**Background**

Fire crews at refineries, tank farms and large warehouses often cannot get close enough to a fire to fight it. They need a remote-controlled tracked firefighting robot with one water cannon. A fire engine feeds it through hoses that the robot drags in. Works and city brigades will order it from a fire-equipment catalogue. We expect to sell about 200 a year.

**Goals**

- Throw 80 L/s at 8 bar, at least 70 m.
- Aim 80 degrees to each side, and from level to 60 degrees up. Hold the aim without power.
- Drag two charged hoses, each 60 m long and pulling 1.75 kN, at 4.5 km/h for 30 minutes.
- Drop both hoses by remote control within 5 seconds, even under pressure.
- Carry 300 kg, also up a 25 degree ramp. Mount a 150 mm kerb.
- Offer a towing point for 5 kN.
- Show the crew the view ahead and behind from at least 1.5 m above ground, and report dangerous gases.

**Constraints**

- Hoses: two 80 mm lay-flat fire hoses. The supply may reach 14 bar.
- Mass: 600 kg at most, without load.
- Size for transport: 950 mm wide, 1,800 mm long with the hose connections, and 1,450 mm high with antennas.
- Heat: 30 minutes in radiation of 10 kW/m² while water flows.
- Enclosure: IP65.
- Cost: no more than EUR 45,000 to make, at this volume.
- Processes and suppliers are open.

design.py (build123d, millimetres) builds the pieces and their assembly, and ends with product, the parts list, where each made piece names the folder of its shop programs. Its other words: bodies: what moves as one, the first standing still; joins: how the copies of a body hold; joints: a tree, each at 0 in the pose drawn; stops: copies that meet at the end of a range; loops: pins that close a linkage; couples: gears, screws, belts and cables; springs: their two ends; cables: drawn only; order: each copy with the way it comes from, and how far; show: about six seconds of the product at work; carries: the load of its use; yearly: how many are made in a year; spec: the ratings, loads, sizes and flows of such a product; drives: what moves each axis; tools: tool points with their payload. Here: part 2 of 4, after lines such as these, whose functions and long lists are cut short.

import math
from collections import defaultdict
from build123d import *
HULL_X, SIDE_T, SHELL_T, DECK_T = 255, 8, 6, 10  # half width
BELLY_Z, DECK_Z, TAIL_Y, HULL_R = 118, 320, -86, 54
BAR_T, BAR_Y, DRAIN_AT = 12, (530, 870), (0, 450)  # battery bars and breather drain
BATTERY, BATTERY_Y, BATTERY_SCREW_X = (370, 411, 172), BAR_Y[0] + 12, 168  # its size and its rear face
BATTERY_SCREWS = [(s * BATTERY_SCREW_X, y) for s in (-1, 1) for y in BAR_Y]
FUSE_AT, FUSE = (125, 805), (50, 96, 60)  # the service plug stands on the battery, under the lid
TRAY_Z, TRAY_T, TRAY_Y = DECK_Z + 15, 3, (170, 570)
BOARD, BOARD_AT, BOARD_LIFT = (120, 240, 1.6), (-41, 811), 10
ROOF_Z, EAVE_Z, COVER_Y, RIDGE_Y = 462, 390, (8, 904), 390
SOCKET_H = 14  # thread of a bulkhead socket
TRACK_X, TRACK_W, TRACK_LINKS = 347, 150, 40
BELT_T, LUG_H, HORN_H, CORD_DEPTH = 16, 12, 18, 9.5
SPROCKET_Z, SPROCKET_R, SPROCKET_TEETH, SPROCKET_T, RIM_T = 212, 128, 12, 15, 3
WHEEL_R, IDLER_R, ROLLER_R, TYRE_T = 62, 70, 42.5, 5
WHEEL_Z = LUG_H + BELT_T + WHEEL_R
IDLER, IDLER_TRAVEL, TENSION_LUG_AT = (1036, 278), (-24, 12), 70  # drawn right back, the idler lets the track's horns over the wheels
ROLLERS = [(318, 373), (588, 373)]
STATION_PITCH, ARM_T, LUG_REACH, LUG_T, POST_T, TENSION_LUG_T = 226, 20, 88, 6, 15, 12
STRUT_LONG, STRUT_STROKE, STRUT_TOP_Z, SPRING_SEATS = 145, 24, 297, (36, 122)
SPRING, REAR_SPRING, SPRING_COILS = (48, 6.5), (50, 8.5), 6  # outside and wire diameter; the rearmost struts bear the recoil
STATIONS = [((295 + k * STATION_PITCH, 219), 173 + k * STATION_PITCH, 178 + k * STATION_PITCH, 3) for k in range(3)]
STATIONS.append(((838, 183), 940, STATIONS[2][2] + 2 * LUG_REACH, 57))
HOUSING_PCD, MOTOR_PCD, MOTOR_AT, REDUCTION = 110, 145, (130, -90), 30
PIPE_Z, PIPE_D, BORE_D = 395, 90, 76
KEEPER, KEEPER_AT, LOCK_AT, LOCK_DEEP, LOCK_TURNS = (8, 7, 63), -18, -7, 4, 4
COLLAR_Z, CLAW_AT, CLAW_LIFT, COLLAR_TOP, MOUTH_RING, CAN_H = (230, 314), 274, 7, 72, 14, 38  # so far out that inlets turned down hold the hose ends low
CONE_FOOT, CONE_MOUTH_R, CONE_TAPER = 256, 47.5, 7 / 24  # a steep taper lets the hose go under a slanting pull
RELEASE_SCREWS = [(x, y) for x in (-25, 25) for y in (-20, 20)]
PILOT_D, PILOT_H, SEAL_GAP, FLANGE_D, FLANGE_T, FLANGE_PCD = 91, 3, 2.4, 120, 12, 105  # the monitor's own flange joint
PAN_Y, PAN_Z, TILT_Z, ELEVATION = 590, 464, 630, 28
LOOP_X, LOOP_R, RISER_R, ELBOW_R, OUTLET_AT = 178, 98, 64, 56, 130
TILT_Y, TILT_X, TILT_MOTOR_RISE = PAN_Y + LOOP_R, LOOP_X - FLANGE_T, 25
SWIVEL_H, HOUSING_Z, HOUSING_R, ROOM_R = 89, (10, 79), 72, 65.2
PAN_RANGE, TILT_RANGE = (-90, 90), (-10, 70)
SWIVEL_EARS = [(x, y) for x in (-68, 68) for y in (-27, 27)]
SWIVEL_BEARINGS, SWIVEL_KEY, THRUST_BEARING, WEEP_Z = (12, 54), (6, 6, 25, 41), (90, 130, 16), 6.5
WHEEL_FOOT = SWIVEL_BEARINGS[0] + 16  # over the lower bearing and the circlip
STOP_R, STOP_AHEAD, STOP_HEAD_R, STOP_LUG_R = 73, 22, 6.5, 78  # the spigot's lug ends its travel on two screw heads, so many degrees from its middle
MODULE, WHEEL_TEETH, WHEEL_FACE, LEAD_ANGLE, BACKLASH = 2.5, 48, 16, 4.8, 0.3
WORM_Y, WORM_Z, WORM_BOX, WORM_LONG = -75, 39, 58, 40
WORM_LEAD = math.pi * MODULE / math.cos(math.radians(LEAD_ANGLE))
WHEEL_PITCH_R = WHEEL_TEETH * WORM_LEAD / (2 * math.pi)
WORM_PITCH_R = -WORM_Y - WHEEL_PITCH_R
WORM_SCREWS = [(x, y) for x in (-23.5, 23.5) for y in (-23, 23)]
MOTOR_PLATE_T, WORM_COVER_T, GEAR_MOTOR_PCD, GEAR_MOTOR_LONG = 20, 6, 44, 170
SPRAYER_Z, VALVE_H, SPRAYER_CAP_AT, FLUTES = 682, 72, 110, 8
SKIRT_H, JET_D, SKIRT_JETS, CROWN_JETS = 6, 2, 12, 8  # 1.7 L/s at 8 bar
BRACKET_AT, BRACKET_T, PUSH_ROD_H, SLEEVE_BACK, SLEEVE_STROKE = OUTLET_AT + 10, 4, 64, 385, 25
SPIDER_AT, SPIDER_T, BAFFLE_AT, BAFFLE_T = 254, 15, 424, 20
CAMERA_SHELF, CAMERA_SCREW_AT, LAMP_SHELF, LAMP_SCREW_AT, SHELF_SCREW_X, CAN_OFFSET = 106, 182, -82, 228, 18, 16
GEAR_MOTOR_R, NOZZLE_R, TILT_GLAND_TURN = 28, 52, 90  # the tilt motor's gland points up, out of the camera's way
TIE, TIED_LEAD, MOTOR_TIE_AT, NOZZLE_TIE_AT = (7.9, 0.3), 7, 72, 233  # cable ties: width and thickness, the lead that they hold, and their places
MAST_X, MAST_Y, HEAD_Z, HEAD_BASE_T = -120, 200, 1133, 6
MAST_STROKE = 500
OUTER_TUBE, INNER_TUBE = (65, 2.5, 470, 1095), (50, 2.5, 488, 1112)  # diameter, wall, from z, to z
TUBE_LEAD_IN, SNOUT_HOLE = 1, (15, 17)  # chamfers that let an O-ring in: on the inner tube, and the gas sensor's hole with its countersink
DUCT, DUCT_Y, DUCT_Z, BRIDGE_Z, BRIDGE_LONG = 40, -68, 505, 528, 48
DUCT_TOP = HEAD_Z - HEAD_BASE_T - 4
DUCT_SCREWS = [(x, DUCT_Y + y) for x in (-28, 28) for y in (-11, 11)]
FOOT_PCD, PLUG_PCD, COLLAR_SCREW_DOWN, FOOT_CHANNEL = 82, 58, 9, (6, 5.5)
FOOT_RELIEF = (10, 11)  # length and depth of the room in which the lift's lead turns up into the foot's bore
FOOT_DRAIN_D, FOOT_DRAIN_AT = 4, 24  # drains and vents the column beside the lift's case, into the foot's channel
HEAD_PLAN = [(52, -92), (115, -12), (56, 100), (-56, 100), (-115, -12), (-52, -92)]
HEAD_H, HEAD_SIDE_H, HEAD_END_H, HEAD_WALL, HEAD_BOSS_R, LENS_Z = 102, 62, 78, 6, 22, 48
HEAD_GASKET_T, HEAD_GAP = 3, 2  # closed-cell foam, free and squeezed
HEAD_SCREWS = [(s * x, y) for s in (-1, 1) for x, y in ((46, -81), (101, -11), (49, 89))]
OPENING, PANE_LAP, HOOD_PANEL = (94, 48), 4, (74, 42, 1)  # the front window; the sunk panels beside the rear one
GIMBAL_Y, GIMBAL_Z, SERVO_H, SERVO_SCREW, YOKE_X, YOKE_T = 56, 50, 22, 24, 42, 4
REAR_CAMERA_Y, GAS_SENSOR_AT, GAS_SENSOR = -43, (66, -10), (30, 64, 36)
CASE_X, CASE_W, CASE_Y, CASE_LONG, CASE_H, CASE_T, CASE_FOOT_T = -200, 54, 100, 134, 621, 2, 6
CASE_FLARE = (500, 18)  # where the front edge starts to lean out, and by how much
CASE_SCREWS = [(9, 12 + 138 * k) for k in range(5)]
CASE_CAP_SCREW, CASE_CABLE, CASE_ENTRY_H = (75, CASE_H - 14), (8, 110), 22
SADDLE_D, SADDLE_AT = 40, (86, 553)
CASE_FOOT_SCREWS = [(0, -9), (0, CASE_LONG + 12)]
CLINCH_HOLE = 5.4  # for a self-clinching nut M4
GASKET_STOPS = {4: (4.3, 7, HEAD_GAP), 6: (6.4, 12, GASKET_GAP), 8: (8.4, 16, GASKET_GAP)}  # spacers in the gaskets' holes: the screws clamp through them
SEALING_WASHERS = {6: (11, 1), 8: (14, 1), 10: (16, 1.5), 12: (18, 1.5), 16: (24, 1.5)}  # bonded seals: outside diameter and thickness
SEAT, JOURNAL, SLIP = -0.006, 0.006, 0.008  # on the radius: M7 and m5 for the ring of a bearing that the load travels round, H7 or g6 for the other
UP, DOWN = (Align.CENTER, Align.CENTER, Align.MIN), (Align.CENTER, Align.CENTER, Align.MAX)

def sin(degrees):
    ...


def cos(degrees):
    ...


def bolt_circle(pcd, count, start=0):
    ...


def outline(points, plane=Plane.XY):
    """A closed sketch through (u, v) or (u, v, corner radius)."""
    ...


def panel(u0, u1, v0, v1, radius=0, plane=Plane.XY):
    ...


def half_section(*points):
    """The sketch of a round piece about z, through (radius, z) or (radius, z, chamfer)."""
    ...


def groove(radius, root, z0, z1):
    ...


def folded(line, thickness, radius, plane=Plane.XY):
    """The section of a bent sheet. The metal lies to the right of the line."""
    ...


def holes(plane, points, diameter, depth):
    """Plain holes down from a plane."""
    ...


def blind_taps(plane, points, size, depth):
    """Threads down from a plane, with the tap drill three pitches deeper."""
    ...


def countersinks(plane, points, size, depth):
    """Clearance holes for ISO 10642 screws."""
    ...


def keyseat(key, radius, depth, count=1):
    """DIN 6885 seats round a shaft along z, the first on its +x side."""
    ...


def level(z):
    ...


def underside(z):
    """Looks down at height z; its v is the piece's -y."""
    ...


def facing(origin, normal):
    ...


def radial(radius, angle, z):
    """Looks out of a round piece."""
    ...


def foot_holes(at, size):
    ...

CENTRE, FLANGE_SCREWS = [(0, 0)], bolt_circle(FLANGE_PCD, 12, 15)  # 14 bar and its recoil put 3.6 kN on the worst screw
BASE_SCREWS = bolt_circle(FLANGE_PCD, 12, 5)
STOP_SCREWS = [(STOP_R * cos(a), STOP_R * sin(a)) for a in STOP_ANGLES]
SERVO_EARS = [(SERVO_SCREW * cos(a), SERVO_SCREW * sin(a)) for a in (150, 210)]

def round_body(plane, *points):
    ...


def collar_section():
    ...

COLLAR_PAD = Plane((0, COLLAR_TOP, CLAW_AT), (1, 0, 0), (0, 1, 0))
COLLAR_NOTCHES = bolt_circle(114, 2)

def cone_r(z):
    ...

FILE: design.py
def make_release_collar():
    z0, z1 = COLLAR_Z
    with BuildPart() as collar:
        extrude(collar_section(), z1 - z0)
        revolve(half_section((56, z1 - MOUTH_RING), (90, z1 - MOUTH_RING), (90, z1), (54, z1), (56, z1 - 2)), Axis.Z, mode=Mode.SUBTRACT)
        revolve(half_section((0, z0), (44.2, z0), (43.6, z0 + 0.8), (43.6, z0 + 4), (42.5, z0 + 4), (42.5, z0 + 18), (43, z0 + 18), (43, z0 + 22), (41, z0 + 22), (41, CONE_FOOT),
                             (cone_r(CONE_FOOT), CONE_FOOT), (CONE_MOUTH_R, z1), (0, z1)), Axis.Z, mode=Mode.SUBTRACT)
        holes(level(z1), COLLAR_NOTCHES, 6, MOUTH_RING)
        with BuildSketch(COLLAR_PAD):  # guide of the claw
            SlotOverall(47, 8.4)
        extrude(amount=-42, mode=Mode.SUBTRACT)
        blind_taps(COLLAR_PAD, RELEASE_SCREWS, 4, 10)
    return collar.part


def make_release_claw():
    with BuildPart() as claw:
        extrude(panel(-19, 19, 25, 60), 4, both=True)
        holes(level(4), CENTRE, 73.4, 8)
        blind_taps(facing((0, 60, 0), (0, 1, 0)), CENTRE, 5, 10)
    return claw.part


def make_hose_spigot():
    z, near, far = COLLAR_Z[1] + 0.2, CLAW_AT - 4.3, CLAW_AT + 4.3
    cone = [(cone_r(h) - 0.15, h) for h in (CONE_FOOT + 6, near, far, z)]
    with BuildPart() as spigot:  # the nose lifts the claw and bears on the lip gasket; 80 mm lay-flat fire hose is stretched over the barb and wire-bound behind it
        revolve(half_section((33, CONE_FOOT), (36.2, CONE_FOOT), *cone[:2], (36.5, near), (36.5, far), *cone[2:], (50.5, z, 0.5), (50.5, z + 8, 2),
                             (38.5, z + 8), (38.5, 343), (41, 343), (41, 345), (39.5, 362, 1.5), (34.5, 362, 0.5), (34.5, 330), (33, 324)), Axis.Z)
    return spigot.part


# ================================================================ monitor
def swivel_plan(worm_box):
    ear_x, ear_y, blend = *[v + 10 for v in SWIVEL_EARS[-1]], 9
    with BuildSketch() as plan:
        Circle(HOUSING_R)
        RectangleRounded(2 * ear_x, 2 * ear_y, 10)
        fillet([v for v in plan.vertices() if abs(Vector(v).length - HOUSING_R) < 0.01 and (v.Y > 0 or not worm_box)], blend)
        if worm_box:
            with Locations((0, WORM_Y + 6)):
                Rectangle(2 * WORM_BOX, 70)
            with Locations((0, -ear_y)):
                Rectangle(2 * (WORM_BOX + blend), 2 * blend)
            with Locations(*[(s * (WORM_BOX + blend), -ear_y - blend) for s in (-1, 1)]):
                Circle(blend, mode=Mode.SUBTRACT)
    return plan.sketch


def worm_end(side):
    return Plane((side * WORM_BOX, WORM_Y, WORM_Z), (0, side, 0), (side, 0, 0))


WEEP, NIPPLE = radial(HOUSING_R, 125, WEEP_Z), radial(HOUSING_R, 90, WORM_Z)  # the weep hole lies lowest in the tilt swivel


def make_swivel_base():
    seat, ring = SWIVEL_BEARINGS[0], ROOM_R - 0.03
    with BuildPart() as base:  # seat for a bearing 61818, groove for an O-ring, and a weep hole behind the water seal
        extrude(swivel_plan(False), HOUSING_Z[0])
        revolve(half_section((0, -PILOT_H), (PILOT_D / 2 - 0.05, -PILOT_H, 0.4), (PILOT_D / 2 - 0.05, 1), (ring, 1), *groove(ring, 62.8, 13, 17), (ring, 23, 1), (60.5, 23),
                             (60.5, seat + 13, 0.5), (0, seat + 13)), Axis.Z)
        revolve(half_section((0, -PILOT_H), (BORE_D / 2, -PILOT_H), (BORE_D / 2, 2), (45.1, 2), (45.1, 10), (45.7, 11), (55, 11), (55, seat), (57.5 + SEAT, seat),
                             (57.5 + SEAT, seat + 12.5), (58, seat + 13), (0, seat + 13)), Axis.Z, mode=Mode.SUBTRACT)
        holes(level(seat), BASE_SCREWS, 9.2, seat - 5)
        holes(level(seat), BASE_SCREWS, 5.5, seat)
        holes(level(HOUSING_Z[0]), SWIVEL_EARS, 9, HOUSING_Z[0])
        holes(WEEP, CENTRE, 3, HOUSING_R - FLANGE_PCD / 2)
    return base.part


def make_swivel_housing():
    z0, z1 = HOUSING_Z
    seat, bore, shoulder = SWIVEL_BEARINGS[1], THRUST_BEARING[1] / 2 + SEAT, SWIVEL_BEARINGS[1] + THRUST_BEARING[2]
    with BuildPart() as housing:  # a crossed roller bearing takes the water's thrust of 9 kN
        extrude(Pos(0, 0, z0) * swivel_plan(True), z1 - z0)
        revolve(half_section((0, z0), (ROOM_R + 1, z0), (ROOM_R, z0 + 1), (ROOM_R, seat), (bore, seat), (bore, shoulder), (58, shoulder), (58, shoulder + 1), (47.9, shoulder + 1),
                             (47.9, z1 - 1), (48.9, z1), (0, z1)), Axis.Z, mode=Mode.SUBTRACT)
        holes(worm_end(1), CENTRE, 42 + 2 * SLIP, 2 * WORM_BOX)  # for two bearings 6004
        for s in (-1, 1):
            blind_taps(worm_end(s), WORM_SCREWS, 5, 11.5)
        blind_taps(underside(z0), SWIVEL_EARS, 8, 18)
        blind_taps(level(z1), STOP_SCREWS, 8, 12)
        holes(NIPPLE, CENTRE, 6, 8)
    return housing.part


def spigot_flange():
    """A round flange with the stop lug on its +x side."""
    half = STOP_AHEAD - math.degrees(math.asin(STOP_HEAD_R / STOP_R))
    with BuildSketch() as plan:
        Circle(STOP_LUG_R)
        Polygon((0, 0), *[(2 * STOP_LUG_R * cos(half), s * 2 * STOP_LUG_R * sin(half)) for s in (-1, 1)], align=None, mode=Mode.INTERSECT)
        Circle(FLANGE_D / 2)
        fillet([v for v in plan.vertices() if abs(Vector(v).length - FLANGE_D / 2) < 0.01], 6.5)
    return plan.sketch


def spigot_blank():
    journal, clip, shoulder, under = 45 - SLIP, WHEEL_FOOT, SWIVEL_BEARINGS[1] + THRUST_BEARING[2], HOUSING_Z[1] + 1
    with BuildPart() as blank:  # grooves for the water seal, a DIN 471 circlip 90 x 3 and the wiper
        revolve(half_section((BORE_D / 2, 2.5), (journal, 2.5, 0.6), *groove(journal, 42.7, 4.5, 8.5), *groove(journal, 43.25, clip - 3.15, clip), (journal, shoulder), (47.7, shoulder),
                             *groove(47.7, 45.5, shoulder + 2.5, shoulder + 6.5), (47.7, under), (STOP_LUG_R, under), (STOP_LUG_R, SWIVEL_H), (PILOT_D / 2 - 0.05, SWIVEL_H),
                             (PILOT_D / 2 - 0.05, SWIVEL_H + PILOT_H, 0.4), (BORE_D / 2, SWIVEL_H + PILOT_H)), Axis.Z)
    return blank.part


def make_swivel_spigot():
    with BuildPart() as spigot:
        add(spigot_blank())
        extrude(spigot_flange(), SWIVEL_H + PILOT_H, mode=Mode.INTERSECT)
        holes(underside(HOUSING_Z[1] + 1), FLANGE_SCREWS, 9.2, 5)
        holes(level(SWIVEL_H), FLANGE_SCREWS, 5.5, 9)
        keyseat(SWIVEL_KEY, 45, 3.5, count=2)
    return spigot.part


def worm_wheel_hub(bore=45.02):
    z0, z1 = WHEEL_FOOT, SWIVEL_BEARINGS[1]
    return round_body(Plane.XY, (bore, z0, 45.52 - bore), (49, z0), *groove(49, 52, z0 + 1, z1 - 2), (49, z1), (bore, z1, 45.52 - bore))


def make_worm_wheel():
    pressure = math.atan(math.tan(math.radians(20)) / cos(LEAD_ANGLE))
    base, root, tip = WHEEL_PITCH_R * math.cos(pressure), WHEEL_PITCH_R - 1.25 * MODULE, WHEEL_PITCH_R + MODULE
    twist = math.degrees(WHEEL_FACE * math.tan(math.radians(LEAD_ANGLE)) / WHEEL_PITCH_R)

    def flank(tooth, side, radius):
        roll = math.acos(base / radius)
        half = (WORM_LEAD / 2 - BACKLASH) / (2 * WHEEL_PITCH_R) + math.tan(pressure) - pressure - math.tan(roll) + roll
        angle = 360 * tooth / WHEEL_TEETH - twist / 2 + side * math.degrees(half)
        return radius * cos(angle), radius * sin(angle)

    with BuildSketch(level(WORM_Z - WHEEL_FACE / 2)) as teeth:  # helical, without a throat
        with BuildLine():
            for k in range(WHEEL_TEETH):
                for s in (-1, 1):
                    ThreePointArc(*[flank(k, s, r) for r in (root, WHEEL_PITCH_R, tip)])
                Line(flank(k, -1, tip), flank(k, 1, tip))
                Line(flank(k, 1, root), flank(k + 1, -1, root))
        make_face()
    with BuildPart() as wheel:  # hardened, as in a slewing drive: sliding at 0.1 m/s, its flanks take 1130 MPa under the jet and 1900 at the motor's peak
        add(Solid.extrude_linear_with_rotation(teeth.sketch.face(), (0, 0, WORM_Z - WHEEL_FACE / 2), (0, 0, WHEEL_FACE), twist))
        holes(level(SWIVEL_H), CENTRE, 94, SWIVEL_H)
        add(worm_wheel_hub())
        extrude(panel(-47.8, 47.8, -3, 3), SWIVEL_H, mode=Mode.SUBTRACT)  # two keyways to DIN 6885
    return wheel.part


def worm_blank(journal=10 + JOURNAL):
    root, tip, half, seat = WORM_PITCH_R - 1.25 * MODULE - 0.2, WORM_PITCH_R + MODULE, WORM_LONG / 2, WORM_BOX - 12
    with BuildPart() as blank:
        revolve(half_section((0, -WORM_BOX - 16), (7.5, -WORM_BOX - 16, 0.5), (7.5, -WORM_BOX), (journal, -WORM_BOX, journal - 9.4), (journal, -seat), (root, -seat), (root, -half - 3),
                             (tip, -half), (tip, half), (root, half + 3), (root, seat), (journal, seat), (journal, WORM_BOX + 13, journal - 9.4), (0, WORM_BOX + 13)), Axis.Z)
    return blank.part


def make_worm():
    slope = math.tan(math.radians(20))
    gap = [(WORM_PITCH_R + h * MODULE, s * (WORM_LEAD / 4 + h * MODULE * slope)) for h, s in ((-1.25, -1), (1.2, -1), (1.2, 1), (-1.25, 1))]
    with BuildPart() as turn:
        sweep(outline(gap, Plane.XZ), Edge.make_helix(WORM_LEAD, WORM_LEAD, WORM_PITCH_R), is_frenet=True)
    with BuildPart() as worm:  # one start, right hand, self-locking; case-hardened, and run in MoS2 grease
        add(worm_blank())
        for k in range(-4, 4):
            add(Pos(0, 0, k * WORM_LEAD) * turn.part, mode=Mode.SUBTRACT)
        with Locations((0, 0, WORM_BOX + 3)):  # slot for the motor's tang
            Box(30, 8.1, 10, align=UP, mode=Mode.SUBTRACT)
        with Locations((0, 11, -WORM_BOX - 6), (0, -11, -WORM_BOX - 6)):  # spanner flats, to work it by hand
            Box(30, 10, 10, align=DOWN, mode=Mode.SUBTRACT)
    return worm.part


def make_worm_cover():
    with BuildPart() as cover:
        extrude(panel(-29, 29, -28, 28, 3), WORM_COVER_T)
        holes(level(WORM_COVER_T), CENTRE, 31, WORM_COVER_T)
        holes(level(WORM_COVER_T), WORM_SCREWS, 5.5, WORM_COVER_T)
    return cover.part


def make_motor_plate():
    with BuildPart() as plate:
        extrude(panel(-29, 29, -28, 28, 3), MOTOR_PLATE_T)
        holes(level(MOTOR_PLATE_T), CENTRE, 32.1, MOTOR_PLATE_T)
        holes(level(MOTOR_PLATE_T), WORM_SCREWS + bolt_circle(GEAR_MOTOR_PCD, 4), 5.5, MOTOR_PLATE_T)
        holes(underside(0), bolt_circle(GEAR_MOTOR_PCD, 4), 9.2, 12)
    return plate.part


def cast_flange(face):
    """A flange under a face that looks out of the waterway."""
    return round_body(face, (0, 0), (FLANGE_D / 2, 0), (FLANGE_D / 2, 1.5 - FLANGE_T), (PIPE_D / 2 + 2.5, 0.5 - FLANGE_T), (PIPE_D / 2 - 2, -4 - FLANGE_T), (0, -4 - FLANGE_T))


def flange_seat(face, points=FLANGE_SCREWS):
    holes(face, CENTRE, PILOT_D, PILOT_H + SEAL_GAP)
    holes(face, points, 5, FLANGE_T)


def swept_pipe(path, diameter):
    with BuildPart() as pipe:
        with BuildSketch(Plane(path @ 0, z_dir=path % 0)):
            Circle(diameter / 2)
        sweep(path=path)
    return pipe.part


WATERWAY_FOOT = underside(PAN_Z + SWIVEL_H - TILT_Z)
WATERWAY_END = Plane((TILT_X, LOOP_R, 0), (0, cos(TILT_MOTOR_RISE), sin(TILT_MOTOR_RISE)), (-1, 0, 0))
LOOP_ENTRY = -math.degrees(math.asin(LOOP_R / LOOP_X))
REST_PADS, REST_PAD_Z = [(RISER_R * cos(LOOP_ENTRY), RISER_R * sin(LOOP_ENTRY)), (LOOP_X + LOOP_R * cos(30), LOOP_R * sin(30))], 46


def waterway_path(past=0):
    """Up the pan axis, out to the rear right, and round a level loop into the tilt axis."""
    out, down = Vector(cos(LOOP_ENTRY), sin(LOOP_ENTRY), 0), Vector(0, 0, -1)
    tangent = out * LOOP_X * cos(LOOP_ENTRY)
    with BuildLine() as path:
        Line(WATERWAY_FOOT.origin + down * past, down * RISER_R)
        TangentArc(down * RISER_R, out * RISER_R, tangent=-down)
        Line(out * RISER_R, tangent)
        ThreePointArc(tangent, (LOOP_X + LOOP_R, 0, 0), (LOOP_X, LOOP_R, 0))
        Line((LOOP_X, LOOP_R, 0), (TILT_X - past, LOOP_R, 0))
    return path.wire()


def waterway_outside():
    with BuildPart() as body:
        add(swept_pipe(waterway_path(), PIPE_D))
        add([cast_flange(WATERWAY_FOOT), cast_flange(WATERWAY_END)])
        with Locations((LOOP_X, -LOOP_R, 30)):  # boss of the cooling sprayer
            Cone(19, 17, SPRAYER_Z - TILT_Z - 30, align=UP)
        with Locations(level(REST_PAD_Z)), Locations(*REST_PADS):  # low pads that it lies on in the mill
            Cone(13.2, 13, 6, align=DOWN)
    return body.part


def make_waterway():
    with BuildPart() as waterway:
        add(waterway_outside())
        add(swept_pipe(waterway_path(1), BORE_D), mode=Mode.SUBTRACT)
        flange_seat(WATERWAY_FOOT)
        flange_seat(WATERWAY_END, BASE_SCREWS)
        holes(level(SPRAYER_Z - TILT_Z), [(LOOP_X, -LOOP_R)], 20, 22)  # M20 x 1.5
    return waterway.part


ELBOW_INLET = Plane((-ELBOW_R - FLANGE_T, 0, 0), (0, sin(TILT_MOTOR_RISE - TILT_RANGE[0]), cos(TILT_MOTOR_RISE - TILT_RANGE[0])), (-1, 0, 0))
ELBOW_OUTLET = level(OUTLET_AT)


def elbow_path(past=0):
    with BuildLine() as path:
        Line((-ELBOW_R - FLANGE_T - past, 0, 0), (-ELBOW_R, 0, 0))
        TangentArc((-ELBOW_R, 0, 0), (0, 0, ELBOW_R), tangent=(1, 0, 0))
        Line((0, 0, ELBOW_R), (0, 0, OUTLET_AT + past))
    return path.wire()


def elbow_outside():
    with BuildPart() as body:
        add(swept_pipe(elbow_path(), PIPE_D))
        add([cast_flange(ELBOW_INLET), cast_flange(ELBOW_OUTLET)])
    return body.part


def make_outlet_elbow():
    with BuildPart() as elbow:
        add(elbow_outside())
        add(swept_pipe(elbow_path(1), BORE_D), mode=Mode.SUBTRACT)
        flange_seat(ELBOW_INLET)
        flange_seat(ELBOW_OUTLET)
    return elbow.part


def make_nozzle_barrel():
    z = OUTLET_AT
    with BuildPart() as barrel:  # thread M90 x 2
        revolve(half_section((BORE_D / 2, z - PILOT_H), (PILOT_D / 2 - 0.05, z - PILOT_H, 0.4), (PILOT_D / 2 - 0.05, z), (FLANGE_D / 2, z, 0.5), (FLANGE_D / 2, BRACKET_AT, 0.5), (46, BRACKET_AT),
                             (46, 218), (45, 220), *groove(45, 42.8, 224, 228), (45, 248, 1.2), (42.5, 248), (42.5, SPIDER_AT, 0.5), (BORE_D / 2, SPIDER_AT)), Axis.Z)
        holes(level(BRACKET_AT), FLANGE_SCREWS, 5.5, 10)
    return barrel.part


def make_nozzle_body():
    lip, seat = BAFFLE_AT + 10, SPIDER_AT + SPIDER_T
    with BuildPart() as body:
        revolve(half_section((45.2, 221, 0.8), (NOZZLE_R, 221, 1.5), *groove(NOZZLE_R, 51, 244, 248), (NOZZLE_R, 275, 2), (48, 275), *groove(48, 45.7, 392, 396), (48, lip, 1), (44, lip),
                             (BORE_D / 2, BAFFLE_AT), (BORE_D / 2, seat), (43, seat), (43, 253), (45.5, 253), (45.5, 248), (45, 248), (45, 230), (45.2, 230)), Axis.Z)
    return body.part


def make_baffle_spider():
    with BuildPart() as spider:  # carries the 6 kN that 14 bar put on the baffle
        with BuildSketch():
            Circle(42.7)
            Circle(36.5, mode=Mode.SUBTRACT)
            with PolarLocations(20, 3):
                Rectangle(40, 8)
            Circle(11.5)
            Circle(5.25, mode=Mode.SUBTRACT)
        extrude(amount=SPIDER_T)
    return spider.part


def make_baffle_stem():
    length = BAFFLE_AT - SPIDER_AT - SPIDER_T
    with BuildPart() as stem:
        Cylinder(8, length, align=UP)
        for end in (level(length), underside(0)):
            blind_taps(end, CENTRE, 10, 22)
    return stem.part


def make_baffle():
    with BuildPart() as baffle:  # leaves a ring gap of 2350 mm2: 80 L/s at 8 bar and 40 m/s
        revolve(half_section((5.5, 0), (9, 0), (37, 16), (37, BAFFLE_T, 0.5), (5.5, BAFFLE_T)), Axis.Z)
    return baffle.part


def make_pattern_sleeve():
    z = SLEEVE_BACK
    with BuildPart() as sleeve:  # drawn back, its flare lets the water out as fog; pushed forward, its bore gathers it into a jet
        revolve(half_section((48.1, 335, 1), (55, 335, 1.5), *groove(55, 54, 356, 360), (55, z), (71, z, 1.5), *groove(71, 70, 418, 422), (71, 452, 1.5), (57, 452), (48.1, 442)), Axis.Z)
        holes(level(452), [(0, PUSH_ROD_H)], 9.2, 452 - z - 17)
        holes(level(452), [(0, PUSH_ROD_H)], 5.5, 452 - z)
    return sleeve.part


def make_nozzle_bracket():
    shelves = [(CAMERA_SHELF, CAMERA_SCREW_AT - BRACKET_AT), (LAMP_SHELF, LAMP_SCREW_AT - BRACKET_AT)]
    with BuildPart() as bracket:
        extrude(folded([(CAMERA_SHELF, shelves[0][1] + 18), (CAMERA_SHELF, 0), (LAMP_SHELF, 0), (LAMP_SHELF, shelves[1][1] + 18)], BRACKET_T, 5, Plane.YZ), 28, both=True)
        Cylinder(FLANGE_D / 2 + 1, BRACKET_T, align=UP)
        holes(level(BRACKET_T), CENTRE, 92.5, BRACKET_T)
        holes(level(BRACKET_T), FLANGE_SCREWS, 5.5, BRACKET_T)
        countersinks(underside(0), [(0, -PUSH_ROD_H)], 4, BRACKET_T)
        for height, along in shelves:
            holes(Plane.XZ.offset(BRACKET_T - height), [(s * SHELF_SCREW_X, along) for s in (-1, 1)], 5.5, 2 * BRACKET_T)
    return bracket.part


SKIRT_HOLES = [radial(25, 360 * k / SKIRT_JETS, SPRAYER_CAP_AT + SKIRT_H / 2) for k in range(SKIRT_JETS)]


def make_sprayer_body():
    seat = SPRAYER_CAP_AT + SKIRT_H
    with BuildPart() as body:  # threads M20 x 1.5 below and M36 x 1.5 above
        revolve(half_section((6, -13), (10, -13, 1), (10, -3), (8.8, -3), (8.8, 0), (25, 0, 2), (25, 28), (30, 28, 1), (30, 35, 1), (25, 35), *groove(25, 24, 70, 88), (25, seat, 0.5), (16.8, seat),
                             (16.8, seat + 3), (18, seat + 3), (18, seat + 11, 1), (9, seat + 11), (9, 50), (6, 48.2)), Axis.Z)
        for mouth in SKIRT_HOLES:  # their jets break on the cap's skirt
            holes(mouth, CENTRE, JET_D, 18)
    return body.part


CROWN_HOLES, CAP_FLUTES = bolt_circle(28, CROWN_JETS), bolt_circle(76, FLUTES)


def sprayer_cap_blank():
    with BuildPart() as blank:  # the skirt throws a cone of spray down over cover and tracks, and the crown an umbrella round the robot
        revolve(half_section((18, SKIRT_H), (25.5, SKIRT_H), (31, 0), (32, 0), (32, 22, 1), (12, 22), (12, 25.2), (30, 25.2), (30, 28, 1.5), (0, 28), (0, 19), (18.5, 19), (18.5, 16), (18, 16)), Axis.Z)
    return blank.part


def make_sprayer_cap():
    with BuildPart() as cap:
        add(sprayer_cap_blank())
        holes(level(22), CROWN_HOLES, JET_D, 3)
        holes(level(28), CAP_FLUTES, 16, 28)
    return cap.part


# ================================================================ mast and head
def plain_tube(diameter, wall, z0, z1):
    with BuildPart() as tube:
        Cylinder(diameter / 2, z1 - z0, align=UP)
        holes(level(z1 - z0), CENTRE, diameter - 2 * wall, z1 - z0)
    return tube.part


def make_column_foot():
    with BuildPart() as foot:
        revolve(half_section((5, 0), (48, 0, 0.5), (48, 8, 1), (29.8, 8), (29.8, 23, 1), (5, 23)), Axis.Z)
        holes(level(8), bolt_circle(FOOT_PCD, 4, 45), 6.6, 8)
        countersinks(underside(0), bolt_circle(26, 2), 5, 23)
        Box(FOOT_CHANNEL[0], 50, FOOT_CHANNEL[1], align=(Align.CENTER, Align.MIN, Align.MIN), mode=Mode.SUBTRACT)  # way of the lift's lead, and the column's drain
        with BuildSketch():
            SlotCenterPoint((0, FOOT_RELIEF[0] / 2), (0, FOOT_RELIEF[0]), FOOT_CHANNEL[0])
        extrude(amount=FOOT_RELIEF[1], mode=Mode.SUBTRACT)
        holes(level(23), [(0, FOOT_DRAIN_AT)], FOOT_DRAIN_D, 23)
    return foot.part


def make_outer_tube():
    with BuildPart() as tube:
        add(plain_tube(*OUTER_TUBE))
        holes(Plane.YZ.offset(40), [(0, OUTER_TUBE[3] - OUTER_TUBE[2] - COLLAR_SCREW_DOWN)], 4.2, 80)  # take the tips of the collar's screws
    return tube.part


def make_inner_tube():
    with BuildPart() as tube:  # its ends are chamfered for the wiper that is pushed on
        add(plain_tube(*INNER_TUBE))
        chamfer(tube.edges().filter_by(GeomType.CIRCLE).group_by(SortBy.RADIUS)[-1], TUBE_LEAD_IN)
    return tube.part


def make_guide_collar():
    with BuildPart() as collar:  # with a groove for the wiper ring
        revolve(half_section((32.65, -18, 0.5), (38, -18, 1), (38, 14, 1.5), (25.2, 14, 0.5), *groove(25.2, 27.5, 10, 6), (25.2, 0), (32.65, 0)), Axis.Z)
        holes(Plane.YZ.offset(40), [(0, -COLLAR_SCREW_DOWN)], 4, 80)
    return collar.part


def make_guide_ring():
    with BuildPart() as ring:
        revolve(half_section((25.05, 0, 0.5), (29.75, 0, 1), (29.75, 30, 1), (25.05, 30, 0.5)), Axis.Z)
    return ring.part


def make_column_plug():
    with BuildPart() as plug:
        revolve(half_section((4.5, -15), (22.3, -15, 1), (22.3, 0), (36, 0, 1), (36, 15, 0.5), (7.5, 15), (7.5, -2), (4.5, -2)), Axis.Z)
        holes(level(15), bolt_circle(PLUG_PCD, 4, 45), 6, 15)
    return plug.part


def make_cable_duct():
    with BuildPart() as duct:
        with BuildSketch():
            Rectangle(DUCT, DUCT)
            Rectangle(DUCT - 4, DUCT - 4, mode=Mode.SUBTRACT)
        extrude(amount=DUCT_TOP - DUCT_Z)
        holes(facing((-DUCT / 2, 0, BRIDGE_Z - DUCT_Z), (-1, 0, 0)), CENTRE, 21, 2)
    return duct.part


def make_duct_bridge():
    return plain_tube(25, 2, 0, BRIDGE_LONG)  # leads the cable into the case, whose slot keeps the head from turning


def make_duct_flange():
    with BuildPart() as flange:
        extrude(panel(-35, 35, -22, 22, 4), 4)
        extrude(panel(-17, 17, -17, 17, 2), 4, mode=Mode.SUBTRACT)
        holes(level(4), [(x, y - DUCT_Y) for x, y in DUCT_SCREWS], 4.5, 4)
    return flange.part


HEAD_UNIT_SCREWS = [(-v, GIMBAL_Y + u) for u, v in SERVO_EARS] + [(s * SERVO_SCREW, REAR_CAMERA_Y) for s in (-1, 1)] + foot_holes(GAS_SENSOR_AT, GAS_SENSOR)


def make_head_base():
    with BuildPart() as base:
        extrude(outline([(*p, 4) for p in HEAD_PLAN]), -HEAD_BASE_T)
        holes(level(0), [(0, DUCT_Y)], 16, HEAD_BASE_T)  # M16 x 1.5
        with Locations(GAS_SENSOR_AT):  # takes the gas sensor's sealed snout
            CounterSinkHole(SNOUT_HOLE[0] / 2, SNOUT_HOLE[1] / 2, HEAD_BASE_T, 90)
        holes(level(0), HEAD_SCREWS, 4.5, HEAD_BASE_T)
        holes(level(0), DUCT_SCREWS + HEAD_UNIT_SCREWS, 4, HEAD_BASE_T)
        countersinks(level(0), bolt_circle(PLUG_PCD, 4, 45), 6, HEAD_BASE_T)
    return base.part


def make_head_gasket():
    with BuildPart() as gasket:  # squeezed to HEAD_GAP
        with BuildSketch():
            Polygon(*HEAD_PLAN, align=None)
            offset(amount=-HEAD_WALL, kind=Kind.INTERSECTION, mode=Mode.SUBTRACT)
            with Locations(*HEAD_PLAN):
                Circle(HEAD_BOSS_R)
            add(outline([(*p, 4) for p in HEAD_PLAN]), mode=Mode.INTERSECT)
        extrude(amount=HEAD_GASKET_T)
        holes(level(HEAD_GASKET_T), HEAD_SCREWS, GASKET_STOPS[4][1] + 0.4, HEAD_GASKET_T)
    return gasket.part


def head_form(inset):
    """A drafted six-sided prism under a roof that is bevelled four ways."""
    side, rear, front, top = HEAD_PLAN[1][0], HEAD_PLAN[0][1], HEAD_PLAN[2][1], HEAD_H - inset
    with BuildPart() as form:
        with BuildSketch():
            Polygon(*HEAD_PLAN, align=None)
            if inset:
                offset(amount=-inset, kind=Kind.INTERSECTION)
        extrude(amount=top, taper=1.5)
        for at, normal in (((side, 0, HEAD_SIDE_H), (1, 0, 1)), ((-side, 0, HEAD_SIDE_H), (-1, 0, 1)), ((0, rear, HEAD_END_H), (0, -2, 3)), ((0, front, HEAD_END_H), (0, 2, 3))):
            split(bisect_by=facing(at, normal).offset(-inset), keep=Keep.BOTTOM)
    return form.part


def hood_casting():
    with BuildPart() as room:
        add(head_form(HEAD_WALL))
        for corner in HEAD_PLAN:  # screw bosses
            add(round_body(Plane(corner + (0,)), (0, 0), (HEAD_BOSS_R, 0), (HEAD_BOSS_R - 0.5, 15), (0, 36)), mode=Mode.SUBTRACT)
    with BuildPart() as hood:
        add(head_form(0))
        add(room.part, mode=Mode.SUBTRACT)
    return hood.part


REAR_WINDOW = Plane((0, HEAD_PLAN[0][1] + 2.5, LENS_Z - HEAD_GAP), (1, 0, 0), (0, -1, 0))
FRONT_WINDOW = Plane((0, HEAD_PLAN[2][1] - 3.5, GIMBAL_Z - HEAD_GAP), (-1, 0, 0), (0, 1, 0))


def hood_cheek(side):
    """The middle of a slanted rear face."""
    rear, front = (Vector(side * x, y) for x, y in HEAD_PLAN[:2])
    along = (front - rear).normalized() * side
    foot = Plane((rear + front) / 2, along, along.cross(Vector(0, 0, 1)) * cos(1.5) + Vector(0, 0, sin(1.5)))
    return foot.shift_origin(foot.from_local_coords((0, 36)))


def rounded(size, radius, plane=Plane.XY, grown=0):
    with BuildSketch(plane) as sketch:
        RectangleRounded(size[0] + 2 * grown, size[1] + 2 * grown, radius + grown)
    return sketch.sketch


def make_head_hood():
    with BuildPart() as hood:
        add(hood_casting())
        holes(REAR_WINDOW.offset(5), CENTRE, 79, 5)
        holes(REAR_WINDOW, CENTRE, 54, 7)
        extrude(rounded(OPENING, 7, FRONT_WINDOW, PANE_LAP), 5, mode=Mode.SUBTRACT)
        extrude(rounded(OPENING, 7, FRONT_WINDOW), -7, mode=Mode.SUBTRACT)
        for s in (-1, 1):
            extrude(rounded(HOOD_PANEL, 4.5, hood_cheek(s)), HOOD_PANEL[2], both=True, mode=Mode.SUBTRACT)
        blind_taps(underside(0), [(x, -y) for x, y in HEAD_SCREWS], 4, 12)
    return hood.part


def make_bezel():
    with BuildPart() as bezel:
        revolve(half_section((23, -4), (26.95, -4, 0.5), (26.95, 0), (39, 0, 0.5), (39, 24, 4), (27.1, 24, 1), (27.1, 17), (23, 17)), Axis.Z)
    return bezel.part


def make_camera_yoke():
    height = GIMBAL_Z - SERVO_H
    with BuildPart() as yoke:
        extrude(folded([(14, 0), (-YOKE_X - YOKE_T, 0), (-YOKE_X - YOKE_T, height + 18)], YOKE_T, YOKE_T, Plane.XZ), 14, both=True)
        extrude(panel(-28, 0, height - 18, height + 18, 3, Plane.YZ.offset(-YOKE_X)), -YOKE_T)
        holes(level(YOKE_T), bolt_circle(14, 2), 3.4, YOKE_T)
        holes(Plane.YZ.offset(-YOKE_X), [(u, height + v) for u, v in SERVO_EARS], 4, YOKE_T)
    return yoke.part


def case_wall():
    with BuildPart() as wall:
        extrude(outline([(0, 0), (CASE_LONG, 0), (CASE_LONG, CASE_FLARE[0]), (CASE_LONG + CASE_FLARE[1], CASE_H), (0, CASE_H)]), CASE_T)
        holes(level(CASE_T), CASE_SCREWS, 4.5, CASE_T)
        holes(level(CASE_T), [CASE_CAP_SCREW], CLINCH_HOLE, CASE_T)
    return wall.part


def make_case_side():
    return case_wall()


def make_case_slotted_side():
    with BuildPart() as wall:
        add(case_wall())
        with BuildSketch():
            with Locations((MAST_Y + DUCT_Y - CASE_Y, BRIDGE_Z - ROOF_Z - CASE_FOOT_T + MAST_STROKE / 2)):
                SlotCenterToCenter(MAST_STROKE + 4, 26, rotation=90)
        extrude(amount=CASE_T, mode=Mode.SUBTRACT)
    return wall.part


CASE_ENTRY = facing((CASE_CABLE[0], CASE_LONG, CASE_ENTRY_H), (0, 1, 0))


def make_case_front():
    with BuildPart() as front:
        extrude(folded([(CASE_LONG + CASE_FLARE[1], CASE_H - 0.5), (CASE_LONG, CASE_FLARE[0]), (CASE_LONG, 0)], CASE_T, 2, Plane.YZ), CASE_W / 2 - CASE_T, both=True)
        holes(CASE_ENTRY, CENTRE, 20, CASE_T)
    return front.part


def make_case_back():
    x = CASE_W / 2 - CASE_T
    with BuildPart() as back:
        extrude(folded([(x, 16), (x, 0), (-x, 0), (-x, 16)], CASE_T, 2), CASE_H)
        holes(Plane.YZ.offset(x), CASE_SCREWS, CLINCH_HOLE, 2 * x)
    return back.part


def make_cable_saddle():
    return plain_tube(SADDLE_D, 2, 0, CASE_W - 2 * CASE_T - 1)  # the head's cable hangs over it


def make_case_foot():
    with BuildPart() as foot:
        extrude(panel(-30, 30, -17, CASE_LONG + 20, 4), CASE_FOOT_T)
        holes(level(CASE_FOOT_T), CASE_FOOT_SCREWS, 5.5, CASE_FOOT_T)
    return foot.part


def make_case_cap():
    x, rear, front, top, skirt = CASE_W / 2 + CASE_T, -CASE_T - 1, CASE_LONG + CASE_FLARE[1] + CASE_T + 1, 2 * CASE_T, -32
    with BuildPart() as cap:
        extrude(folded([(-x, skirt), (-x, top), (x, top), (x, skirt)], CASE_T, 2, Plane.XZ.offset(-rear - 4)), rear - front + 8)
        extrude(folded([(rear, skirt), (rear, top), (front, top), (front, skirt)], CASE_T, 2, Plane.YZ), x - 4, both=True)
        for s in (-1, 1):
            extrude(panel(rear, front, skirt, -1, plane=Plane.YZ.offset(s * x)), -s * CASE_T)
        holes(Plane.YZ.offset(x), [(CASE_CAP_SCREW[0], CASE_CAP_SCREW[1] - CASE_H)], 4.5, 2 * x)
    return cap.part


# ================================================================ bought parts
SCREW_KINDS = {"Cap screw": "ISO4762", "Countersunk screw": "ISO10642", "Button screw": "ISO7380", "Hexagon bolt": "ISO4017", "Set screw": "ISO4026"}
ACROSS_FLATS = {6: 10, 12: 18, 16: 24}


def make_screw(kind, d, length):
    with BuildPart() as screw:
        top, key = 0, 0.62 * d
        head = [(d / 2, 0), (0, 0)]
        if kind == "Cap screw":
            radius, top, key = {3: 2.75, 4: 3.5, 5: 4.25, 6: 5, 8: 6.5, 10: 8, 12: 9}[d], d, {3: 2.5, 4: 3, 5: 4, 6: 5, 8: 6, 10: 8, 12: 10}[d]
            head = [(d / 2, 0), (radius, 0), (radius, top, d / 10), (0, top)]
        elif kind == "Countersunk screw":
            head = [(d / 2, -0.62 * d), (1.12 * d, 0), (0, 0)]
        elif kind == "Button screw":
            top = 0.55 * d
            head = [(d / 2, 0), (0.95 * d, 0), (0.95 * d, 0.08 * d), (0.75 * d, 0.35 * d), (0.42 * d, top), (0, top)]
        revolve(half_section((0, -length), (d / 2, -length, 0.4), *head), Axis.Z)
        with BuildSketch(level(top)):
            RegularPolygon(ACROSS_FLATS[d] / 2 if kind == "Hexagon bolt" else key / 2, 6, major_radius=False)
        if kind == "Hexagon bolt":
            extrude(amount=0.625 * d)
        else:
            extrude(amount=-0.4 * d, mode=Mode.SUBTRACT)
    return screw.part


def make_nut(d, across_flats, height):
    with BuildPart() as nut:
        with BuildSketch():
            RegularPolygon(across_flats / 2, 6, major_radius=False)
            Circle(d / 2, mode=Mode.SUBTRACT)
        extrude(amount=height)
    return nut.part


def make_locking_nut(d, across_flats, height, overall):
    with BuildPart() as nut:
        add(make_nut(d, across_flats, height))
        revolve(half_section((d / 2, height), (0.47 * across_flats, height), (0.4 * across_flats, overall), (d / 2, overall)), Axis.Z)
    return nut.part


def make_clinch_nut():
    return round_body(Plane.XY, (2, -0.9), (CLINCH_HOLE / 2, -0.9), (CLINCH_HOLE / 2, 0), (3.95, 0), (3.95, 2), (2, 2))

def make_sealing_washer(d):
    outside, thickness = SEALING_WASHERS[d]
    return round_body(Plane.XY, *groove(d / 2 + 0.35, outside / 2, 0, thickness))


def make_gasket_stop(d):
    bore, outside, height = GASKET_STOPS[d]
    return round_body(Plane.XY, *groove(bore / 2, outside / 2, 0, height))


def make_wave_washer():
    return round_body(Plane.XY, *groove(6.5, 12, 0, 0.5))  # 2.5 high when free; drawn flat


def make_dowel(d, length):
    return round_body(Plane.XY, (0, 0), (d / 2, 0, 0.6), (d / 2, length, 0.6), (0, length))


def make_bearing_ring(bore, outside, width, inner):
    wall = 0.16 * (outside - bore)
    r0, r1 = (bore / 2, bore / 2 + wall) if inner else (bore / 2 + wall + 0.05, outside / 2)
    return round_body(Plane.XY, (r0, 0, 0.3), (r1, 0, 0.3), (r1, width, 0.3), (r0, width, 0.3))


def make_taper_cup():
    return round_body(Plane.XY, (28.25, 0), (34, 0, 0.6), (34, 14.5), (31.8, 14.5))


def make_taper_cone():
    return round_body(Plane.XY, (20, 0), (23, 0), (28.7, 2), (31.75, 14.5), (26.5, 17), (26.5, 19), (20, 19, 0.6))


def make_shaft_seal():
    return round_body(Plane.XY, (26.5, 0), (36, 0, 0.6), (36, 8, 0.6), (33, 8), (33, 2.4), (28, 2.4), (27.5, 7.5), (25, 6), (26.5, 2.2), (25, 1))


def make_bearing_nut():
    with BuildPart() as nut:
        revolve(half_section((20, 0), (29, 0), (29, 7), (25, 9), (20, 9)), Axis.Z)
        with PolarLocations(29, 4):
            Box(5, 6, 20, mode=Mode.SUBTRACT)
    return nut.part


def make_pivot_bush():
    return round_body(Plane.XY, (15, -16, 0.4), (19.025, -16, 0.6), (19.025, 0), (23, 0), (23, 4), (15, 4, 0.4))


def make_circlip(root, outside, thickness):
    with BuildPart() as clip:
        with BuildSketch():
            Circle(outside / 2)
            Circle(root / 2, mode=Mode.SUBTRACT)
            with Locations((0, -root / 2)):
                Rectangle(root / 7, root / 1.2, mode=Mode.SUBTRACT)
        extrude(amount=thickness)
    return clip.part


def make_o_ring(bore):
    with BuildPart() as ring:
        Torus(bore / 2 + 1.5, 1.5)
    return ring.part


def make_key(key):
    with BuildPart() as bar:
        with BuildSketch(Plane.YZ):
            SlotOverall(key[2], key[0], rotation=90)
        extrude(amount=key[1])
    return bar.part


def make_keeper_key():
    with BuildPart() as bar:
        Box(*KEEPER)
    return bar.part


TRACK_WHEELS = [(0, SPROCKET_Z, SPROCKET_R), (STATIONS[0][1], WHEEL_Z, WHEEL_R), (STATIONS[3][1], WHEEL_Z, WHEEL_R), (*IDLER, IDLER_R), *[(*p, ROLLER_R) for p in ROLLERS[::-1]]]


def track_runs(out):
    """The arcs and straights of the loop that lies so far outside the wheels."""
    normals = [math.degrees(math.atan2(b[1] - a[1], b[0] - a[0]) - math.acos((a[2] - b[2]) / math.dist(a[:2], b[:2]))) for a, b in zip(TRACK_WHEELS, TRACK_WHEELS[1:] + TRACK_WHEELS[:1])]
    arcs = [Edge.make_three_point_arc(*[(y + (r + out) * cos(a), z + (r + out) * sin(a)) for a in (start, start + (end - start) % 360 / 2, end)])
            for (y, z, r), start, end in zip(TRACK_WHEELS, normals[-1:] + normals, normals)]
    return [run for a, b in zip(arcs, arcs[1:] + arcs[:1]) for run in (a, Edge.make_line(a @ 1, b @ 0))]


def track_links(shift):
    """A plane on the cord line at each link: x along the track, y outward, z across."""
    runs = track_runs(CORD_DEPTH)
    total, first = sum(run.length for run in runs), runs[0] @ 0
    rearmost = (math.pi - math.atan2(first.Y - SPROCKET_Z, first.X)) * (SPROCKET_R + CORD_DEPTH)
    for k in range(TRACK_LINKS):
        along = (rearmost + (k + shift) * total / TRACK_LINKS) % total
        for run in runs:
            if along <= run.length:
                yield Plane(run @ (along / run.length), -(run % (along / run.length)), (0, 0, 1))
                break
            along -= run.length


def make_track():
    face, tread, half = BELT_T - CORD_DEPTH, BELT_T - CORD_DEPTH + LUG_H, TRACK_W / 2
    with BuildPart() as lug:
        extrude(outline([(-21, face - 4), (21, face - 4), (12, tread), (-12, tread)], level(16)), half - 16)
        split(bisect_by=facing((0, face, half - 1), (0, 1, 2)), keep=Keep.BOTTOM)
    with BuildPart() as short_lug:
        extrude(outline([(-14, face - 3), (14, face - 3), (8, tread - 3), (-8, tread - 3)], level(half - 36)), 33)
    with BuildPart() as horn:
        extrude(outline([(-13, 3 - CORD_DEPTH), (13, 3 - CORD_DEPTH), (6, -CORD_DEPTH - HORN_H), (-6, -CORD_DEPTH - HORN_H)], level(12)), 13.5)
    with BuildPart() as track:
        extrude(Face(Wire(track_runs(BELT_T)), [Wire(track_runs(0))]), half, both=True)
        add([link.location * Rot(0, turn, 0) * block.part for block, shift in ((lug, 0.5), (horn, 0.5), (short_lug, 0)) for link in track_links(shift) for turn in (0, 180)])
        with Locations(*track_links(0)):  # holes for the sprocket's teeth
            Box(38, 40, 22, mode=Mode.SUBTRACT)
        split(bisect_by=facing((0, 0, 0), (0, 1, 0)))
    return track.part


MOTOR_FACE = Plane((MOTOR_AT[0], 0, MOTOR_AT[1]), (0, 1, 0), (1, 0, 0))


def make_reducer_case():
    with BuildPart() as case:
        extrude(panel(-58, 62, -62, 62, 14, level(-SIDE_T)), -150)
        add(round_body(MOTOR_FACE, (0, -70), (56, -70), (56, -16), (0, -16)))
        extrude(panel(-65, 65, -65, 65, 12, MOTOR_FACE), -18)
        holes(level(-SIDE_T), CENTRE, 64, 12)
        holes(level(-SIDE_T), CENTRE, 55.2, 118)
        holes(level(-SIDE_T), bolt_circle(HOUSING_PCD, 4, 45), 10, 20)
        holes(level(-112), CENTRE, 100, 14)  # room of the crown wheel
        holes(MOTOR_FACE.offset(-20), CENTRE, 80, 20)  # room of the planetary stage
        holes(MOTOR_FACE, CENTRE, 110, 5)
        holes(MOTOR_FACE, CENTRE, 40.2, MOTOR_AT[0])
        holes(MOTOR_FACE, bolt_circle(MOTOR_PCD, 4, 45), 8, 18)
    return case.part


def make_reducer_output():
    with BuildPart() as sleeve:
        revolve(half_section((17.5, -125.9), (49, -125.9), (49, -112.1, 5), (27.5, -112.1), (27.5, -21), (17.5, -21, 1)), Axis.Z)
        extrude(panel(0, 20.8, -5, 5), -130, mode=Mode.SUBTRACT)
    return sleeve.part


def make_reducer_input():
    with BuildPart() as pinion:
        revolve(half_section((0, -102), (20, -102, 4), *groove(20, 39, -39.9, -20.1), (20, -8), (11, -8, 1), (11, -56), (0, -56)), Axis.Z)
        extrude(panel(0, 13.8, -3, 3), -56, mode=Mode.SUBTRACT)
    return pinion.part


def make_traction_stator():
    with BuildPart() as stator:
        extrude(panel(-65, 65, -65, 65, 12), 12)
        revolve(half_section((0, -4), (54.95, -4, 1), (54.95, 6), (63, 6), *[p for z in range(30, 170, 20) for p in groove(63, 59, z, z + 8)], (63, 190, 2), (0, 190)), Axis.Z)
        with Locations((0, 0, 165)):  # terminal boxes
            Box(40, 150, 36)
        revolve(half_section((0, -4), (12.6, -4), (12.6, 24), (35, 24), (35, 166), (12.6, 166), (12.6, 190), (0, 190)), Axis.Z, mode=Mode.SUBTRACT)
        holes(level(12), bolt_circle(MOTOR_PCD, 4, 45), 9, 12)
    return stator.part


def make_traction_rotor():
    with BuildPart() as rotor:  # with its key, brake disc and encoder disc
        revolve(half_section((0, -52), (11, -52, 1), (11, -6), (12.5, -6), *groove(12.5, 34, 24.2, 165.8), *groove(12.5, 46, 190.2, 199), *groove(12.5, 22, 246, 248), (12.5, 254), (0, 254)), Axis.Z)
        extrude(panel(0, 13.5, -3, 3, plane=level(-10)), -38)
    return rotor.part


def make_traction_brake():
    return round_body(Plane.XY, (48, 190), (63, 190), (63, 238, 3), (14, 238), (14, 199.3), (48, 199.3))


def make_traction_encoder():
    return round_body(Plane.XY, (24, 238), (30, 238), (30, 262, 2), (0, 262), (0, 256), (24, 256))


def make_boxed_unit(size):
    """An electrical unit on two feet, with ribs on top."""
    width, length, height = size
    with BuildPart() as unit:
        Box(width, length, 4, align=UP)
        Box(width, length - 24, height, align=UP)
        with Locations((0, 0, height)), GridLocations(10, 1, int(width / 10) - 1, 1):
            Box(4, length - 44, 8, mode=Mode.SUBTRACT)
        holes(level(4), foot_holes((0, 0), size), 4.5, 4)
    return unit.part


def make_battery():
    width, length, height = BATTERY
    with BuildPart() as battery:
        extrude(panel(-width / 2, width / 2, BATTERY_Y, BATTERY_Y + length, 8), height)
        with Locations(*[(s * width / 2, BAR_Y[1], 0) for s in (-1, 1)]):
            Box(64, 30, height, align=UP, mode=Mode.SUBTRACT)
        extrude(panel(-width / 2, width / 2, BAR_Y[0] - 11, BAR_Y[1] + 20), 5)
        holes(level(5), BATTERY_SCREWS, 9, 5)
        holes(level(height), foot_holes(FUSE_AT, FUSE), 4, 8)
    return battery.part


def make_tray_mount():
    return round_body(Plane.XY, (0, -10), (3, -10, 0.4), *groove(3, 10, 0, TRAY_Z - DECK_Z), (3, 26, 0.4), (0, 26))


def make_board_standoff():
    with BuildPart() as standoff:
        add(make_nut(3, 5.5, BOARD_LIFT))
        Cylinder(1.5, 8)
    return standoff.part


def make_cable_gland():
    with BuildPart() as gland:
        add(make_nut(9, 18, 5))
        revolve(half_section((4.1, -6), (8, -6, 0.5), (8, 8), (9, 8), (9, 21, 3), (4.1, 21)), Axis.Z)
    return gland.part


def make_bulkhead_socket():
    with BuildPart() as socket:  # fitted from inside, with its lead already made up
        with Locations((0, 0, -4)):
            add(make_nut(12, 19, 4))
        revolve(half_section((0, -14), (7, -14, 1), (7, 0), (8, 0), (8, SOCKET_H, 0.5), (6, SOCKET_H), (6, SOCKET_H - 9), (0, SOCKET_H - 9)), Axis.Z)
    return socket.part


def make_cable_plug():
    return round_body(Plane.XY, (0, -8), (6, -8, 0.5), (6, 0), (7.5, 0, 0.5), *groove(7.5, 6.5, 10, 12), (7.5, 20), (5, 28), (0, 28))


def make_angle_plug():
    with BuildPart() as body:
        revolve(half_section((0, -8), (6, -8, 0.5), (6, 0), (7.5, 0, 0.5), *groove(7.5, 6.5, 8, 10), (7.5, 26, 2), (0, 26)), Axis.Z)
        add(round_body(facing((0, 0, 17), (0, -1, 0)), (0, 0), (6, 0), (6, 16), (4.5, 24), (0, 24)))
    return body.part


def make_breather_drain():
    with BuildPart() as drain:
        add(make_nut(12, 22, 4))
        revolve(half_section((4, -SHELL_T), (8, -SHELL_T, 0.5), (8, 4), (0, 4), (0, 0), (4, 0)), Axis.Z)
    return drain.part


def make_pressure_transmitter():
    with BuildPart() as unit:
        add(make_nut(12, 22, 8))
        revolve(half_section((0, -11), (6, -11, 0.8), (6, 0), (10, 0), (10, 45, 2), (0, 45)), Axis.Z)
    return unit.part


def make_grease_nipple():
    with BuildPart() as nipple:
        add(make_nut(5, 7, 3))
        revolve(half_section((0, -5.5), (3, -5.5, 0.6), (3, 3), (2.45, 4.4), (2.45, 5.8), (3.25, 6.8), (3.25, 7.9), (1.6, 10.5), (0, 10.5)), Axis.Z)
    return nipple.part


def make_grommet():
    return round_body(Plane.XY, (4, -CASE_T - 3), (10.2, -CASE_T - 3, 1), (10.2, 0), (13, 0), (13, 3, 1), (4, 3, 1))


def tie_loop(radius, grown=0):
    """The room that a taut band closes round a barrel and the lead on its +y side."""
    large, small, apart = radius + grown, TIED_LEAD / 2 + grown, radius + TIED_LEAD / 2
    rise = math.degrees(math.asin((large - small) / apart))
    low, high = ([(s * r * cos(rise), y + r * sin(rise)) for s in (-1, 1)] for r, y in ((large, 0), (small, apart)))
    with BuildSketch() as loop:
        with BuildLine():
            ThreePointArc(low[0], (0, -large), low[1])
            Line(low[1], high[1])
            ThreePointArc(high[1], (0, apart + small), high[0])
            Line(high[0], low[0])
        make_face()
    return loop.sketch


def make_cable_tie(radius):
    width, thickness = TIE
    with BuildPart() as tie:
        extrude(tie_loop(radius, thickness), width / 2, both=True)
        with Locations((0, -radius - 2, 0)):  # its lock
            Box(9, width + 1.5, 4)
        extrude(tie_loop(radius), width, both=True, mode=Mode.SUBTRACT)
    return tie.part


def make_warning_lamp():
    with BuildPart() as lamp:
        revolve(half_section((0, -30), (22, -30, 1), (22, 36), (0, 36)), Axis.Z)
        add(round_body(Plane.ZX, (0, 15), (12, 15), (12, 24), (8, 24), (8, 38, 0.5), (0, 38)))
    return lamp.part


def make_lamp_lens():
    with BuildPart() as lens:
        Cylinder(22, 27, align=UP)
        fillet(lens.edges().sort_by(Axis.Z)[-1], 16)
    return lens.part


def make_antenna_base():
    return round_body(Plane.XY, (0, -10), (8, -10, 0.6), (8, 0), (21, 0), (21, 30), (14, 42), (14, 80, 2), (0, 80))


def make_whip(length, coils):
    return round_body(Plane.XY, (0, 80), (4, 80), (4, 150), (2, 156), *[p for z in coils for p in groove(2, 5, z - 24, z + 24)], (1.5, length - 14), (2.5, length - 14), (2.5, length, 1), (0, length))


def make_stop_switch():
    with BuildPart() as switch:
        revolve(half_section((0, -40), (9, -40), (9, -16), (11, -16), (11, 0), (15, 0), (15, 12, 2), (0, 12)), Axis.Z)
        Box(26, 6, 26, rotation=(0, 0, 60), align=UP)
    return switch.part


def make_charging_socket():
    with BuildPart() as socket:
        revolve(half_section((0, -5), (15, -5, 0.6), (15, 8), (17, 8), (17, 22), (13, 22), (13, 16), (0, 16)), Axis.Z)
        holes(level(16), bolt_circle(13, 3), 4, 10)
    return socket.part


def make_tow_hook():
    bowl = [(76 + 27 * cos(a), 27 * sin(a)) for a in range(250, 440, 45)]
    spine = [(22, 0), (29, 0), (38, -2), (52, -14), *bowl, (74, 27), (62, 29)]
    with BuildPart() as hook:
        with BuildLine():
            line = Spline(*spine)
        for k, radius in enumerate((8, 10.5, 11, 9, 5)):
            with BuildSketch(Plane(line @ (k / 4), (0, 0, 1), line % (k / 4))):
                Circle(radius)
        sweep(path=line, multisection=True)
        extrude(outline([(23, 0), (32, 0), (38, 13), (66, 24), (66, 25.5), (23, 12, 2)]), 3, both=True)  # its latch, drawn shut
        add(round_body(Plane.YZ, (0, -30), (6, -30, 0.6), (6, 0), (10, 0), (10, 7, 2), (7, 7), (7, 18), (11, 18, 1), (11, 26, 1), (0, 26)))
    return hook.part


def make_strut_body(spring):
    low = SPRING_SEATS[0]
    with BuildPart() as body:
        extrude(outline([(-12, -12, 11), (12, -12, 11), (12, 30), (-12, 30)], Plane.XZ), 16.5, both=True)
        Box(30, ARM_T + 1, 42, mode=Mode.SUBTRACT)
        revolve(half_section((0, 29), (16, 29), (spring[0] / 2, low - 3), (spring[0] / 2, low), (16, low), (16, SPRING_SEATS[1] - STRUT_STROKE), (6.05, SPRING_SEATS[1] - STRUT_STROKE),
                             (6.05, low), (0, low)), Axis.Z)
        holes(Plane.XZ.offset(20), CENTRE, 10.1, 40)
    return body.part


def make_strut_rod(spring):
    high = SPRING_SEATS[1]
    with BuildPart() as rod:
        extrude(outline([(-12, high + 3), (12, high + 3), (12, STRUT_LONG + 12, 11), (-12, STRUT_LONG + 12, 11)], Plane.XZ), ARM_T / 2, both=True)
        revolve(half_section((0, 64), (6, 64), (6, high), (spring[0] / 2, high), (spring[0] / 2, high + 4, 1), (0, high + 4)), Axis.Z)
        holes(Plane.XZ.offset(20), [(0, STRUT_LONG)], 10.1, 40)
    return rod.part


def make_strut_spring(outside, wire):
    height, radius = SPRING_SEATS[1] - SPRING_SEATS[0], (outside - wire) / 2
    with BuildPart() as spring:  # ends ground flat
        with BuildSketch(Plane.XZ):
            with Locations((radius, 1)):
                Circle(wire / 2)
        sweep(path=Edge.make_helix((height - 2) / SPRING_COILS, height - 2, radius, (0, 0, 1)), is_frenet=True)
        Cylinder(outside, height, align=UP, mode=Mode.INTERSECT)
    return spring.part


def make_vent_plug():
    with BuildPart() as plug:
        add(make_nut(12, 18, 10))
        revolve(half_section((0, -11), (6, -11, 0.8), (6, 0), (12, 0), (12, 3, 0.5), (7, 3), (7, 10), (0, 10)), Axis.Z)
    return plug.part


def make_lip_gasket():
    return round_body(Plane.XY, (33, 0), (41, 0), (41, 8.4), (38.6, 8.4), (36, 9.6), (33, 9.6), (33, 7.8), (37, 5.5), (37, 3), (33, 3))  # the water presses its lip on the spigot


def make_release_actuator():
    with BuildPart() as can:
        extrude(panel(-31, 31, -26, 26, 4), 6)
        revolve(half_section((0, 6), (26, 6), (26, CAN_H, 0.5), (0, CAN_H)), Axis.Z)
        add(round_body(facing((0, 0, 28), (0, 1, 0)), (0, 20), (9, 20), (9, 34), (7, 34), (7, 46, 2), (0, 46)))
        holes(level(CAN_H), CENTRE, 8.1, CAN_H)
        holes(level(24 + CLAW_LIFT), CENTRE, 14.2, 4 + CLAW_LIFT + 0.2)
        holes(level(6), RELEASE_SCREWS, 4.5, 6)
    return can.part


def make_release_plunger():
    """The screw lifts it by its collar and a spring returns it; its head is the can's lid, by which a hand lifts it without power."""
    return round_body(Plane.XY, (0, -20), (2.5, -20, 0.4), (2.5, -12), (4, -12), *groove(4, 7, 20, 24), (4, CAN_H + 0.2), (27, CAN_H + 0.2, 0.5), (27, CAN_H + 6, 1), (0, CAN_H + 6))
